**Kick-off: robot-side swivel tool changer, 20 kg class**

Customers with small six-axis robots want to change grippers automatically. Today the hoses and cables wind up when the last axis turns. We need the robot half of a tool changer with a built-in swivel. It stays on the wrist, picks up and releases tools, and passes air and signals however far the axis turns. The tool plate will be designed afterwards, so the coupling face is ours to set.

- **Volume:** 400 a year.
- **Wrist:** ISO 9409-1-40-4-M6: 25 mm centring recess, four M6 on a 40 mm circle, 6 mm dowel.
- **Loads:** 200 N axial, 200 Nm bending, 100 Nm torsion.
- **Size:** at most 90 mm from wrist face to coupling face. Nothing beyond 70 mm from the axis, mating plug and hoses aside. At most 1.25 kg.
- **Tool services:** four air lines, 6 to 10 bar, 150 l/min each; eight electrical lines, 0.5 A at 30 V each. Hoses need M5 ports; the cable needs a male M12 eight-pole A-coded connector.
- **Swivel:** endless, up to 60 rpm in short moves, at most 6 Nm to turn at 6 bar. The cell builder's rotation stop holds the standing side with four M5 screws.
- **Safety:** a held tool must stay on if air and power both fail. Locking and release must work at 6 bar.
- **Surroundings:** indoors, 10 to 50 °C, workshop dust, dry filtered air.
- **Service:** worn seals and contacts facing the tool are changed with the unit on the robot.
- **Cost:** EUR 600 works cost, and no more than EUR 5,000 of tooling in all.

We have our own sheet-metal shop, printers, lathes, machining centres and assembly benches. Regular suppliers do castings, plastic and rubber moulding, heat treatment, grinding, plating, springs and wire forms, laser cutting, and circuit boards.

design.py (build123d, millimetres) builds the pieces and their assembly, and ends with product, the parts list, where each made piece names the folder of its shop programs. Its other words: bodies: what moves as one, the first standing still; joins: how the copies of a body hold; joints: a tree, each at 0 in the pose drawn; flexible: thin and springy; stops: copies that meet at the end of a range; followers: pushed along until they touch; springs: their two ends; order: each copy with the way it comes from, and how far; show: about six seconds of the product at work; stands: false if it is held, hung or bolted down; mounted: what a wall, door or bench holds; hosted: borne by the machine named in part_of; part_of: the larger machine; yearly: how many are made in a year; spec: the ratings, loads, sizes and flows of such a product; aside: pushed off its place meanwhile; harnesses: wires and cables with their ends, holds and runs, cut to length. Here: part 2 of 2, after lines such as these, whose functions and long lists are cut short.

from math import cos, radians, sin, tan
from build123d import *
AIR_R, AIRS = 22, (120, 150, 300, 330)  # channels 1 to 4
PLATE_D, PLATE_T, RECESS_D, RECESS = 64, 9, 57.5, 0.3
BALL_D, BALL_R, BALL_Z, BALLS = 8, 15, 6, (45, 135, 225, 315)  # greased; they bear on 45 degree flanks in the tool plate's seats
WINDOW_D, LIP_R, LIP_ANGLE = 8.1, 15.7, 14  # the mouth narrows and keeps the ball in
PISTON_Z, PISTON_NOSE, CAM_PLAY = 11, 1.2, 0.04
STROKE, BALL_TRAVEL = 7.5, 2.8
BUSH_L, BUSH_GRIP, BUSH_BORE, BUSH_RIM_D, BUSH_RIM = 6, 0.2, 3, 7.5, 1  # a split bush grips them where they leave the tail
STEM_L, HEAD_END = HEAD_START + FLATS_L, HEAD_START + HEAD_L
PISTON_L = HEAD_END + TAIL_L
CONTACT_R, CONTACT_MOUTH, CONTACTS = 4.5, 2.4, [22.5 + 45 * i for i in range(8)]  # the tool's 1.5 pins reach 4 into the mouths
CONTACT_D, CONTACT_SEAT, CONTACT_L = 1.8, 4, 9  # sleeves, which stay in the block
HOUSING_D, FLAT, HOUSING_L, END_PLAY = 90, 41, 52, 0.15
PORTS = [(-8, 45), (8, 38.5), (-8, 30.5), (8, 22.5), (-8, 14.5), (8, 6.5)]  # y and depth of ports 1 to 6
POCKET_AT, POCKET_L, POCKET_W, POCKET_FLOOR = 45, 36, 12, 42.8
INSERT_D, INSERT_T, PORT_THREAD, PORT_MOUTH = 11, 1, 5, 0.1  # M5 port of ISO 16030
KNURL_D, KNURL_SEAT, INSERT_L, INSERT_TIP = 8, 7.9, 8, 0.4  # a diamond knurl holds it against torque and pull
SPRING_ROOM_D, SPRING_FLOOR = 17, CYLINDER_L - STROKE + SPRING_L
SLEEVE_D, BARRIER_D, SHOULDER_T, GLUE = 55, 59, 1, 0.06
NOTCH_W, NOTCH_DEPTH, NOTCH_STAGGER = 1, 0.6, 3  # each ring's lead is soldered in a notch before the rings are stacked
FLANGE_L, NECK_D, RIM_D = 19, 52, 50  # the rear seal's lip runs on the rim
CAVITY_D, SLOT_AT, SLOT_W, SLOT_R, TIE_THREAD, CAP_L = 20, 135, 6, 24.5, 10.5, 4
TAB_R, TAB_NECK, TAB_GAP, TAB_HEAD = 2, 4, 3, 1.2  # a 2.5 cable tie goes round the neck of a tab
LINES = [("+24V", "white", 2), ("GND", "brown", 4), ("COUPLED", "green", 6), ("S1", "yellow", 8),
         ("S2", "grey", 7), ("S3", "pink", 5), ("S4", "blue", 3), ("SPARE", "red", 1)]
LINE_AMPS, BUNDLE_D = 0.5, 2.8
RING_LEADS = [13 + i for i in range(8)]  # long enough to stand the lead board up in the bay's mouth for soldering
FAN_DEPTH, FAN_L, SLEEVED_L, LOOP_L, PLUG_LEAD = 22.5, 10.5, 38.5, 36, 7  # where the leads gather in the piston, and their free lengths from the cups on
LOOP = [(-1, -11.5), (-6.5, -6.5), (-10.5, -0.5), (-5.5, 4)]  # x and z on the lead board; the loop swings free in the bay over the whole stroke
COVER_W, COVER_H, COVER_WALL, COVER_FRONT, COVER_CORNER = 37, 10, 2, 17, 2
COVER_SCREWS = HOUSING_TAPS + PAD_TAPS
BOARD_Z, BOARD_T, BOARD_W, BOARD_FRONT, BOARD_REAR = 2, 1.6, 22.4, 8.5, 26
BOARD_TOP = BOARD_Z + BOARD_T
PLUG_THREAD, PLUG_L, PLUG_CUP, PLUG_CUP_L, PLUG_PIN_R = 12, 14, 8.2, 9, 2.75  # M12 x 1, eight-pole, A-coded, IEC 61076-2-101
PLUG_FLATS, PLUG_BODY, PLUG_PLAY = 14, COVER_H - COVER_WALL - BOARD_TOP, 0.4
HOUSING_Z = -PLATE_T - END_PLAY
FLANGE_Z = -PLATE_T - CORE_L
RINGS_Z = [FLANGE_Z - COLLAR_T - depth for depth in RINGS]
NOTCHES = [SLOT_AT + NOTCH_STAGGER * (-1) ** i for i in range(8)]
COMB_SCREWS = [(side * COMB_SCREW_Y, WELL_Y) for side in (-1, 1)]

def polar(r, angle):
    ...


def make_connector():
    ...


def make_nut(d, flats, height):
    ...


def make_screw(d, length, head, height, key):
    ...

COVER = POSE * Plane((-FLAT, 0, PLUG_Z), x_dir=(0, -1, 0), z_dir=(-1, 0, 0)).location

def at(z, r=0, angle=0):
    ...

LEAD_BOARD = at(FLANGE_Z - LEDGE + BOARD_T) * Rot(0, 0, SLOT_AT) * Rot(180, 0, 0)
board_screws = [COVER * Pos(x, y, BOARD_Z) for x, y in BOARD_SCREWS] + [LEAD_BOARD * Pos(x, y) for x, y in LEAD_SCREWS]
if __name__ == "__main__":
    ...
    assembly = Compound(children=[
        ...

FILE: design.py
        *[place * Rot(180, 0, 0) * make_screw(2, 5, 4, 1.6, 1.5) for place in board_screws],  # Board screw
        *[COVER * Pos(x, y, BOARD_TOP) * make_screw(2.2, 6.5, 4.2, 1.8, 1.5) for x, y in COMB_SCREWS],  # Comb screw
        COVER * Pos(0, 0, BOARD_TOP) * make_connector(),  # Connector-1
        COVER * Pos(0, 0, COVER_H) * make_nut(PLUG_THREAD, 15, 3),  # Connector nut-1
        *[COVER * Pos(x, y, COVER_H) * make_screw(3, 16, 5.5, 3, 2.5) for x, y in COVER_SCREWS],  # Cover screw
    ])


def copies(name, count):
    return [f"{name}-{i + 1}" for i in range(count)]


def point(place):
    return list(place.position)


def outward(angle, length=1):
    x, z = polar(length, angle)
    return [x, 0, z]


def put(names, way=None, travel=30):
    return {"put": names, "from": way, "travel": travel} if way else {"put": names}


def in_bay(x, z):
    return point(LEAD_BOARD * Pos(x, 0, z))


def solder(copy, place, out):
    return {"on": copy, "by": "solder", "at": point(place), "out": out, "after": copy}


def ring_leads():
    """From the notch in each slip ring, in an arch, to its hole in the lead board."""
    rings = {f"ring{n}": solder(f"Slip ring-{n}", at(z, SLEEVE_D / 2 + NOTCH_DEPTH, a), outward(SLOT_AT, -1))
             for n, (z, a) in enumerate(zip(RINGS_Z, NOTCHES), 1)}
    return {"name": "Ring leads", "after": "Lead board-1",
            "ends": {**rings, "lands": {"board": "Lead board-1", "ref": "J2", "out": FRONT}},
            "runs": [[ring, length, "lands"] for ring, length in zip(rings, RING_LEADS)],
            "wires": [[net, f"ring{ring}.1", f"lands.{pin}", f"AWG28 PTFE {colour}", LINE_AMPS] for pin, (net, colour, ring) in enumerate(LINES, 1)]}


def contact_leads():
    """From the pins' solder cups through the piston to the bush, and in a loop for the stroke to the tie and the plug."""
    cups = {f"cup{n}": solder(f"Pin sleeve-{n}", at(PISTON_Z - CONTACT_SEAT - CONTACT_L, CONTACT_R, a), REAR) for n, a in enumerate(CONTACTS, 1)}
    return {"name": "Contact leads", "after": "@contacts",
            "ends": {**cups, "plug": {"board": "Lead board-1", "ref": "J1", "fitted_in_place": True, "after": "Assembly screw-1"}},
            "holds": {"fan": {"at": point(at(PISTON_Z - FAN_DEPTH)), "along": REAR},
                      "bush": {"by": "Lead bush-1", "at": point(at(PISTON_Z - PISTON_L + BUSH_L / 4)), "along": REAR, "after": "Lead bush-1"},
                      "tie": {"tie": "Lead board-1", "at": in_bay(TAB_R, BOARD_T + BUNDLE_D / 2), "along": outward(SLOT_AT), "after": "Assembly screw-1"}},
            "runs": [*[[cup, FAN_L, "fan"] for cup in cups], {"via": ["fan", SLEEVED_L, "bush"], "cover": "sleeve"},
                     ["bush", LOOP_L, *[in_bay(x, z) for x, z in LOOP], "tie", PLUG_LEAD, "plug"]],
            "wires": [[net, f"cup{pin}.1", f"plug.{pin}", f"AWG28 flex {colour}", LINE_AMPS] for pin, (net, colour, _) in enumerate(LINES, 1)]}


FRONT, REAR, LEFT, RIGHT = [0, -1, 0], [0, 1, 0], [-1, 0, 0], [1, 0, 0]
GREY = "#6e6e6a steel"
PISTON = ["Piston-1", "Piston head-1", "Snap ring-1", "Stem seal-1", "Head seal-1", *copies("Tail seal", 2), "Guide pin-1", "Contact block-1",
          *copies("Pin sleeve", 8), *copies("Spring pin", 8), "Lead bush-1"]

product = {
    "name": "Swivel tool changer",
    "yearly": 400,
    "part_of": "industrial robot",
    "stands": False,
    "mounted": ["Rear flange-1", *copies("Mounting screw", 4)],  # they turn with the wrist; the robot's rotation stop holds the housing
    "pieces": {
        "Housing": {"folder": "housing", "material": "acetal (POM)", "finish": "#2b2b29 plastic"},
        "Port insert": {"folder": "port_insert", "material": "brass C360", "finish": "brass",
                        "threads": [{"male": False, "d": PORT_THREAD, "pitch": 0.8, "from": [0, 0, INSERT_T], "to": [0, 0, -INSERT_L]}]},
        "Label": {"folder": "label", "material": "PP", "finish": "#3f74d1 plastic", "flexible": True},
        "Rear plate": {"folder": "rear_plate", "material": "aluminium 6061-T6", "finish": "aluminium"},
        "Front plate": {"folder": "front_plate", "material": "stainless steel 420", "finish": GREY},
        "Face seal": {"folder": "face_seal", "material": "rubber NBR", "finish": "#4a4a48 rubber"},
        "Core": {"folder": "core", "material": "aluminium 6061-T6", "finish": "dark grey anodised aluminium"},
        "Piston": {"folder": "piston", "material": "case-hardening steel 16MnCr5", "finish": GREY},
        "Piston head": {"folder": "piston_head", "material": "brass C360", "finish": "brass"},
        "Lock spring": {"folder": "lock_spring", "material": "spring steel", "finish": "steel"},
        "Contact block": {"folder": "contact_block", "material": "acetal (POM)", "finish": "#8c8c87 plastic"},
        "Rear flange": {"folder": "rear_flange", "material": "aluminium 6061-T6", "finish": "dark grey anodised aluminium"},
        "Ring sleeve": {"folder": "ring_sleeve", "material": "phenolic laminate", "finish": "brown plastic"},
        "Slip ring": {"folder": "slip_ring", "material": "brass C360", "finish": "gold"},
        "Barrier": {"folder": "barrier", "material": "PET", "finish": "white plastic"},
        "Brush": {"folder": "brush", "material": "phosphor bronze", "finish": "gold", "flexible": True},
        "Brush comb": {"folder": "brush_comb", "material": "acetal (POM)", "finish": "white plastic"},
        "Cover gasket": {"folder": "cover_gasket", "material": "rubber NBR", "finish": "black rubber"},
        "Brush board": {"folder": "brush_board", "material": "FR4", "finish": "green plastic"},
        "Lead board": {"folder": "lead_board", "material": "FR4", "finish": "green plastic"},
        "Terminal cover": {"folder": "terminal_cover", "material": "aluminium 6061-T6", "finish": "black anodised aluminium"},
        "Ball": {"bought": "BALL 8", "finish": "#262626 chrome"},
        "Swivel seal": {"bought": "ORING 57x1.8"},
        "Glide ring": {"bought": "PTFE rotary glide ring 56 x 57 x 2", "material": "PTFE", "finish": "dark grey plastic", "grams": 0.4, "flexible": True},
        "Rear seal": {"bought": "springless shaft lip seal G 50 x 58 x 4", "material": "rubber NBR", "finish": "black rubber", "grams": 4},
        "Port seal": {"bought": "ORING 7x1"},
        "Spigot seal": {"bought": "ORING 28.5x1.5"},
        "Joint seal": {"bought": "ORING 6x1.5"},
        "Stem seal": {"bought": "ORING 12.5x1.5"},
        "Head seal": {"bought": "ORING 28.5x1.5"},
        "Tail seal": {"bought": "ORING 7.5x1.5"},
        "Mounting screw": {"bought": "ISO4762 M6x80", "finish": GREY, "hosted": True},
        "Assembly screw": {"bought": "ISO4762 M4x65", "finish": GREY},
        "Rear screw": {"bought": "ISO4762 M5x16"},
        "Limiter": {"bought": "split compression limiter for M5, 7.5 x 8", "material": "spring steel", "finish": "blackened steel", "grams": 1.3},
        "Cover screw": {"bought": "ISO4762 M3x16"},
        "Board screw": {"bought": "ISO7045 M2x5"},
        "Comb screw": {"bought": "TAPPING 2.2x6.5"},
        "Front dowel": {"bought": "hardened dowel ISO 8734, 4 m6 x 14", "material": "bearing steel 100Cr6", "finish": "steel", "grams": 1.4},
        "Robot dowel": {"bought": "hardened dowel ISO 8734, 6 m6 x 32", "material": "bearing steel 100Cr6", "finish": "steel", "grams": 7},
        "Guide pin": {"bought": "ISO2338 3x16"},
        "Snap ring": {"bought": "snap ring SW 10", "material": "spring steel", "finish": "blackened steel", "grams": 0.3, "flexible": True},
        "Pin sleeve": {"bought": "barbed contact pin sleeve with solder cup, 1 A", "material": "brass", "finish": "gold", "grams": 0.1},
        "Spring pin": {"bought": "plug-in spring-loaded contact pin, 1 A", "material": "brass", "finish": "gold", "grams": 0.1},
        "Lead bush": {"bought": "split strain-relief bush for a 5 hole, bore 3", "material": "silicone", "finish": "black rubber", "grams": 0.2},
        "Cap": {"bought": "ribbed blanking plug with centre grip, for a 20 bore", "material": "TPE", "finish": "black plastic", "grams": 0.4},
        "Connector": {"bought": "M12 male board connector with panel seal, 8-pole, A-coded, 30 V 2 A", "material": "brass", "finish": "nickel", "grams": 10,
                      "threads": [{"male": True, "d": PLUG_THREAD, "pitch": 1, "from": [0, 0, PLUG_BODY], "to": [0, 0, PLUG_BODY + PLUG_L]}]},
        "Connector nut": {"bought": "panel nut M12 x 1", "material": "brass", "finish": "nickel", "grams": 2,
                          "threads": [{"male": False, "d": PLUG_THREAD, "pitch": 1, "from": [0, 0, 0], "to": [0, 0, 3]}]},
    },
    "bodies": {
        "housing": ["Housing-1"],
        "core": ["Core-1", "Front plate-1", "Rear flange-1", "Spigot seal-1", "Front dowel-1", "Robot dowel-1", "Ring sleeve-1", "Lock spring-1",
                 *copies("Face seal", 4), *copies("Joint seal", 4), *copies("Mounting screw", 4), *copies("Assembly screw", 2),
                 *copies("Slip ring", 8), *copies("Barrier", 8), "Lead board-1", "Board screw-3", "Board screw-4", "Cap-1"],
        "piston": PISTON,
        **{f"ball {i + 1}": [f"Ball-{i + 1}"] for i in range(4)},
    },
    "joins": [
        ["Label-1", "Housing-1", "snap"], ["Guide pin-1", "Piston head-1", "press"], ["Contact block-1", "Piston-1", "press"],
        ["Front dowel-1", "Core-1", "press"], ["Robot dowel-1", "Rear flange-1", "press"], ["Ring sleeve-1", "Rear flange-1", "glue"],
        ["Connector-1", "Brush board-1", "solder"], ["Rear seal-1", "Rear plate-1", "press"], ["Cap-1", "Rear flange-1", "press"],
        ["Lead bush-1", "Piston-1", "press"],
        *[[insert, "Housing-1", "press"] for insert in copies("Limiter", 8) + copies("Port insert", 6)],
        *[[sleeve, "Contact block-1", "press"] for sleeve in copies("Pin sleeve", 8)],
        *[[pin, sleeve, "press"] for pin, sleeve in zip(copies("Spring pin", 8), copies("Pin sleeve", 8))],
        *[[seal, "Front plate-1", "press"] for seal in copies("Face seal", 4)],
        *[[ring, "Ring sleeve-1", "glue"] for ring in copies("Slip ring", 8) + copies("Barrier", 8)],
        *[[brush, "Brush board-1", "solder"] for brush in copies("Brush", 16)],
    ],
    "joints": [
        {"name": "swivel", "type": "hinge", "on": "housing", "moves": "core", "at": point(at(0)), "axis": FRONT},
        {"name": "unlock", "type": "slide", "on": "core", "moves": "piston", "at": point(at(0)), "axis": REAR, "range": [0, STROKE]},
        # Without a tool each ball rolls freely, and has 0.4 more outward to its lip
        *[{"name": f"ball {i + 1}", "type": "slide", "on": "core", "moves": f"ball {i + 1}", "at": point(at(BALL_Z, BALL_R, a)),
           "axis": outward(a), "range": [-BALL_TRAVEL, 0]} for i, a in enumerate(BALLS)],
    ],
    "stops": [{"joint": "unlock", "at": 0, "between": ["Piston head-1", "Front plate-1"]},  # reached only without a tool
              {"joint": "unlock", "at": STROKE, "between": ["Piston head-1", "Core-1"]}],
    # No spring draws the balls in: the tool plate pushes them onto the ramps as it leaves
    "followers": [{"joint": f"ball {i + 1}", "between": [f"Ball-{i + 1}", "Piston-1"], "toward": -1} for i in range(4)],
    "springs": [{"copy": "Lock spring-1", "from": ["core", point(at(-PLATE_T - SPRING_FLOOR))], "to": ["piston", point(at(PISTON_Z - HEAD_END))]}],
    "harnesses": [ring_leads(), contact_leads()],
    "order": [
        # The sleeves are wired in the block; their leads go through the piston, take the bush and are then latched into the plug
        {"group": "contacts", "steps": [put(["Contact block-1"]), put(copies("Pin sleeve", 8), FRONT)]},
        {"group": "piston", "steps": [put(["Piston-1"]), put(["Stem seal-1", "Tail seal-1"], REAR, 50), put(["@contacts"], FRONT),
                                      put(["Lead bush-1"], REAR)]},
        {"group": "head", "steps": [put(["Piston head-1"]), put(["Head seal-1", "Guide pin-1"], REAR)]},
        {"group": "lock", "steps": [
            put(["Front plate-1"]), put(["Spigot seal-1"], REAR),
            *[{"put": [f"Ball-{i + 1}"], "path": [outward(a, -BALL_R), [0, -20, 0]]} for i, a in enumerate(BALLS)],
            {**put(["@piston"], FRONT, 70), "aside": {f"Ball-{i + 1}": outward(a, 0.3) for i, a in enumerate(BALLS)}},
            put(["@head"], REAR, 40), put(["Snap ring-1"], REAR), put(["Tail seal-2"], REAR)]},
        *[{"group": f"port {i}", "steps": [put([f"Port insert-{i}"]), put([f"Port seal-{i}"], LEFT)]} for i in range(1, 7)],
        {"group": "housing", "steps": [
            put(["Housing-1"]), put(copies("Limiter", 8), REAR), *[put([f"@port {i}"], RIGHT) for i in range(1, 7)],
            put(copies("Swivel seal", 7), FRONT, 60), put(copies("Glide ring", 7), FRONT, 60), put(["Label-1"], outward(POCKET_AT))]},
        # Each ring comes with its lead, which lies in the sleeve's slot, is fed through the flange's and is then soldered into the lead board
        {"group": "rotor", "steps": [
            put(["Ring sleeve-1"]), *[put([f"{name}-{i}"], REAR) for i in range(1, 9) for name in ("Slip ring", "Barrier")],
            put(["Rear flange-1"], FRONT), put(["Robot dowel-1"], REAR),
            put(["Lead board-1"], FRONT), put(["Board screw-3", "Board screw-4"], FRONT)]},
        {"group": "hub", "steps": [put(["Rear plate-1"]), put(["Rear seal-1"], REAR)]},
        {"group": "board", "steps": [
            put(["Brush board-1"]), put(["Connector-1"], LEFT), put(["Brush comb-1"], RIGHT), put(copies("Comb screw", 2), LEFT),
            put(copies("Brush", 16), RIGHT)]},
        {"group": "terminal", "steps": [
            put(["Terminal cover-1"]), put(["@board"], RIGHT, 45), put(["Connector nut-1"], LEFT), put(copies("Board screw", 2), RIGHT)]},
        put(["Core-1"]), put(["@housing"], REAR, 60), put(["@rotor"], REAR),
        put([*copies("Joint seal", 4), "Front dowel-1", "Lock spring-1"], FRONT, 45), put(["@lock"], FRONT, 50), put(copies("Assembly screw", 2), FRONT, 70),
        put(["Cap-1"], REAR),  # once the plug is in and the tie is drawn tight, both through the flange's bore
        put(["@hub"], REAR), put(copies("Rear screw", 4), FRONT, 70),
        put(["Cover gasket-1"], LEFT), put(["@terminal"], LEFT), put(copies("Cover screw", 4), LEFT),
        put(copies("Face seal", 4), FRONT), put(copies("Spring pin", 8), FRONT), put(copies("Mounting screw", 4), FRONT, 100),
    ],
    "show": [{"move": {"unlock": STROKE}, "seconds": 1}, {"move": {"unlock": 0}, "seconds": 1},
             {"move": {"swivel": 360}, "seconds": 3}, {"move": {"unlock": STROKE}, "seconds": 0.7}, {"move": {"unlock": 0}, "seconds": 0.7}],
    "spec": {
        "size": [105, 98.4, 82], "grams": 1100, "volts": 24,
        "mates": [["Rear flange-1", "robot tool 40", point(at(FLANGE_Z - FLANGE_L)), REAR],
                  ["Connector-1", "M12 male", point(COVER * Pos(0, 0, COVER_H - COVER_WALL + PLUG_L)), LEFT],
                  *[[insert, "M5"] for insert in copies("Port insert", 6)]],
        # N of air on the head at 6 bar; spring and seals leave about 240, and the wedge needs about 80 to come free
        "work": [{"drive": "unlock", "by": "fluid", "out": "ball 1", "travel": BALL_TRAVEL, "rated": 345}],
        "loads": [{"on": "Front plate-1", "newtons": 2000, "way": [0, 0, -1], "at": point(at(100))},  # 200 Nm of bending
                  {"on": "Front plate-1", "newtons": 2100, "way": FRONT, "at": point(at(BALL_Z + WINDOW_D / 2, BALL_R, BALLS[0]))},  # its pull on one ball
                  # 100 Nm of torsion: the four balls in their seats share it, and the tool's pin sets the angle
                  *[{"on": "Front plate-1", "newtons": 1670, "way": outward(a + 90), "at": point(at(BALL_Z, BALL_R, a + 15))} for a in BALLS],
                  {"on": "Front plate-1", "newtons": 200, "way": FRONT}, {"in": "Core-1", "bar": 10}, {"in": "Housing-1", "bar": 10},
                  {"joint": "swivel", "newton_metres": 6}],
        # Ports 1 to 4 feed the tool; 5 ends behind the piston's head and locks, 6 ahead of it and unlocks
        "flows": [{"of": "air", "bar": 10, "bore": 2.5, "in": point(at(HOUSING_Z - depth) * Pos(FLAT, y)), "out": point(at(-1, AIR_R, a))}
                  for (y, depth), a in zip(PORTS, AIRS)],
    },
}
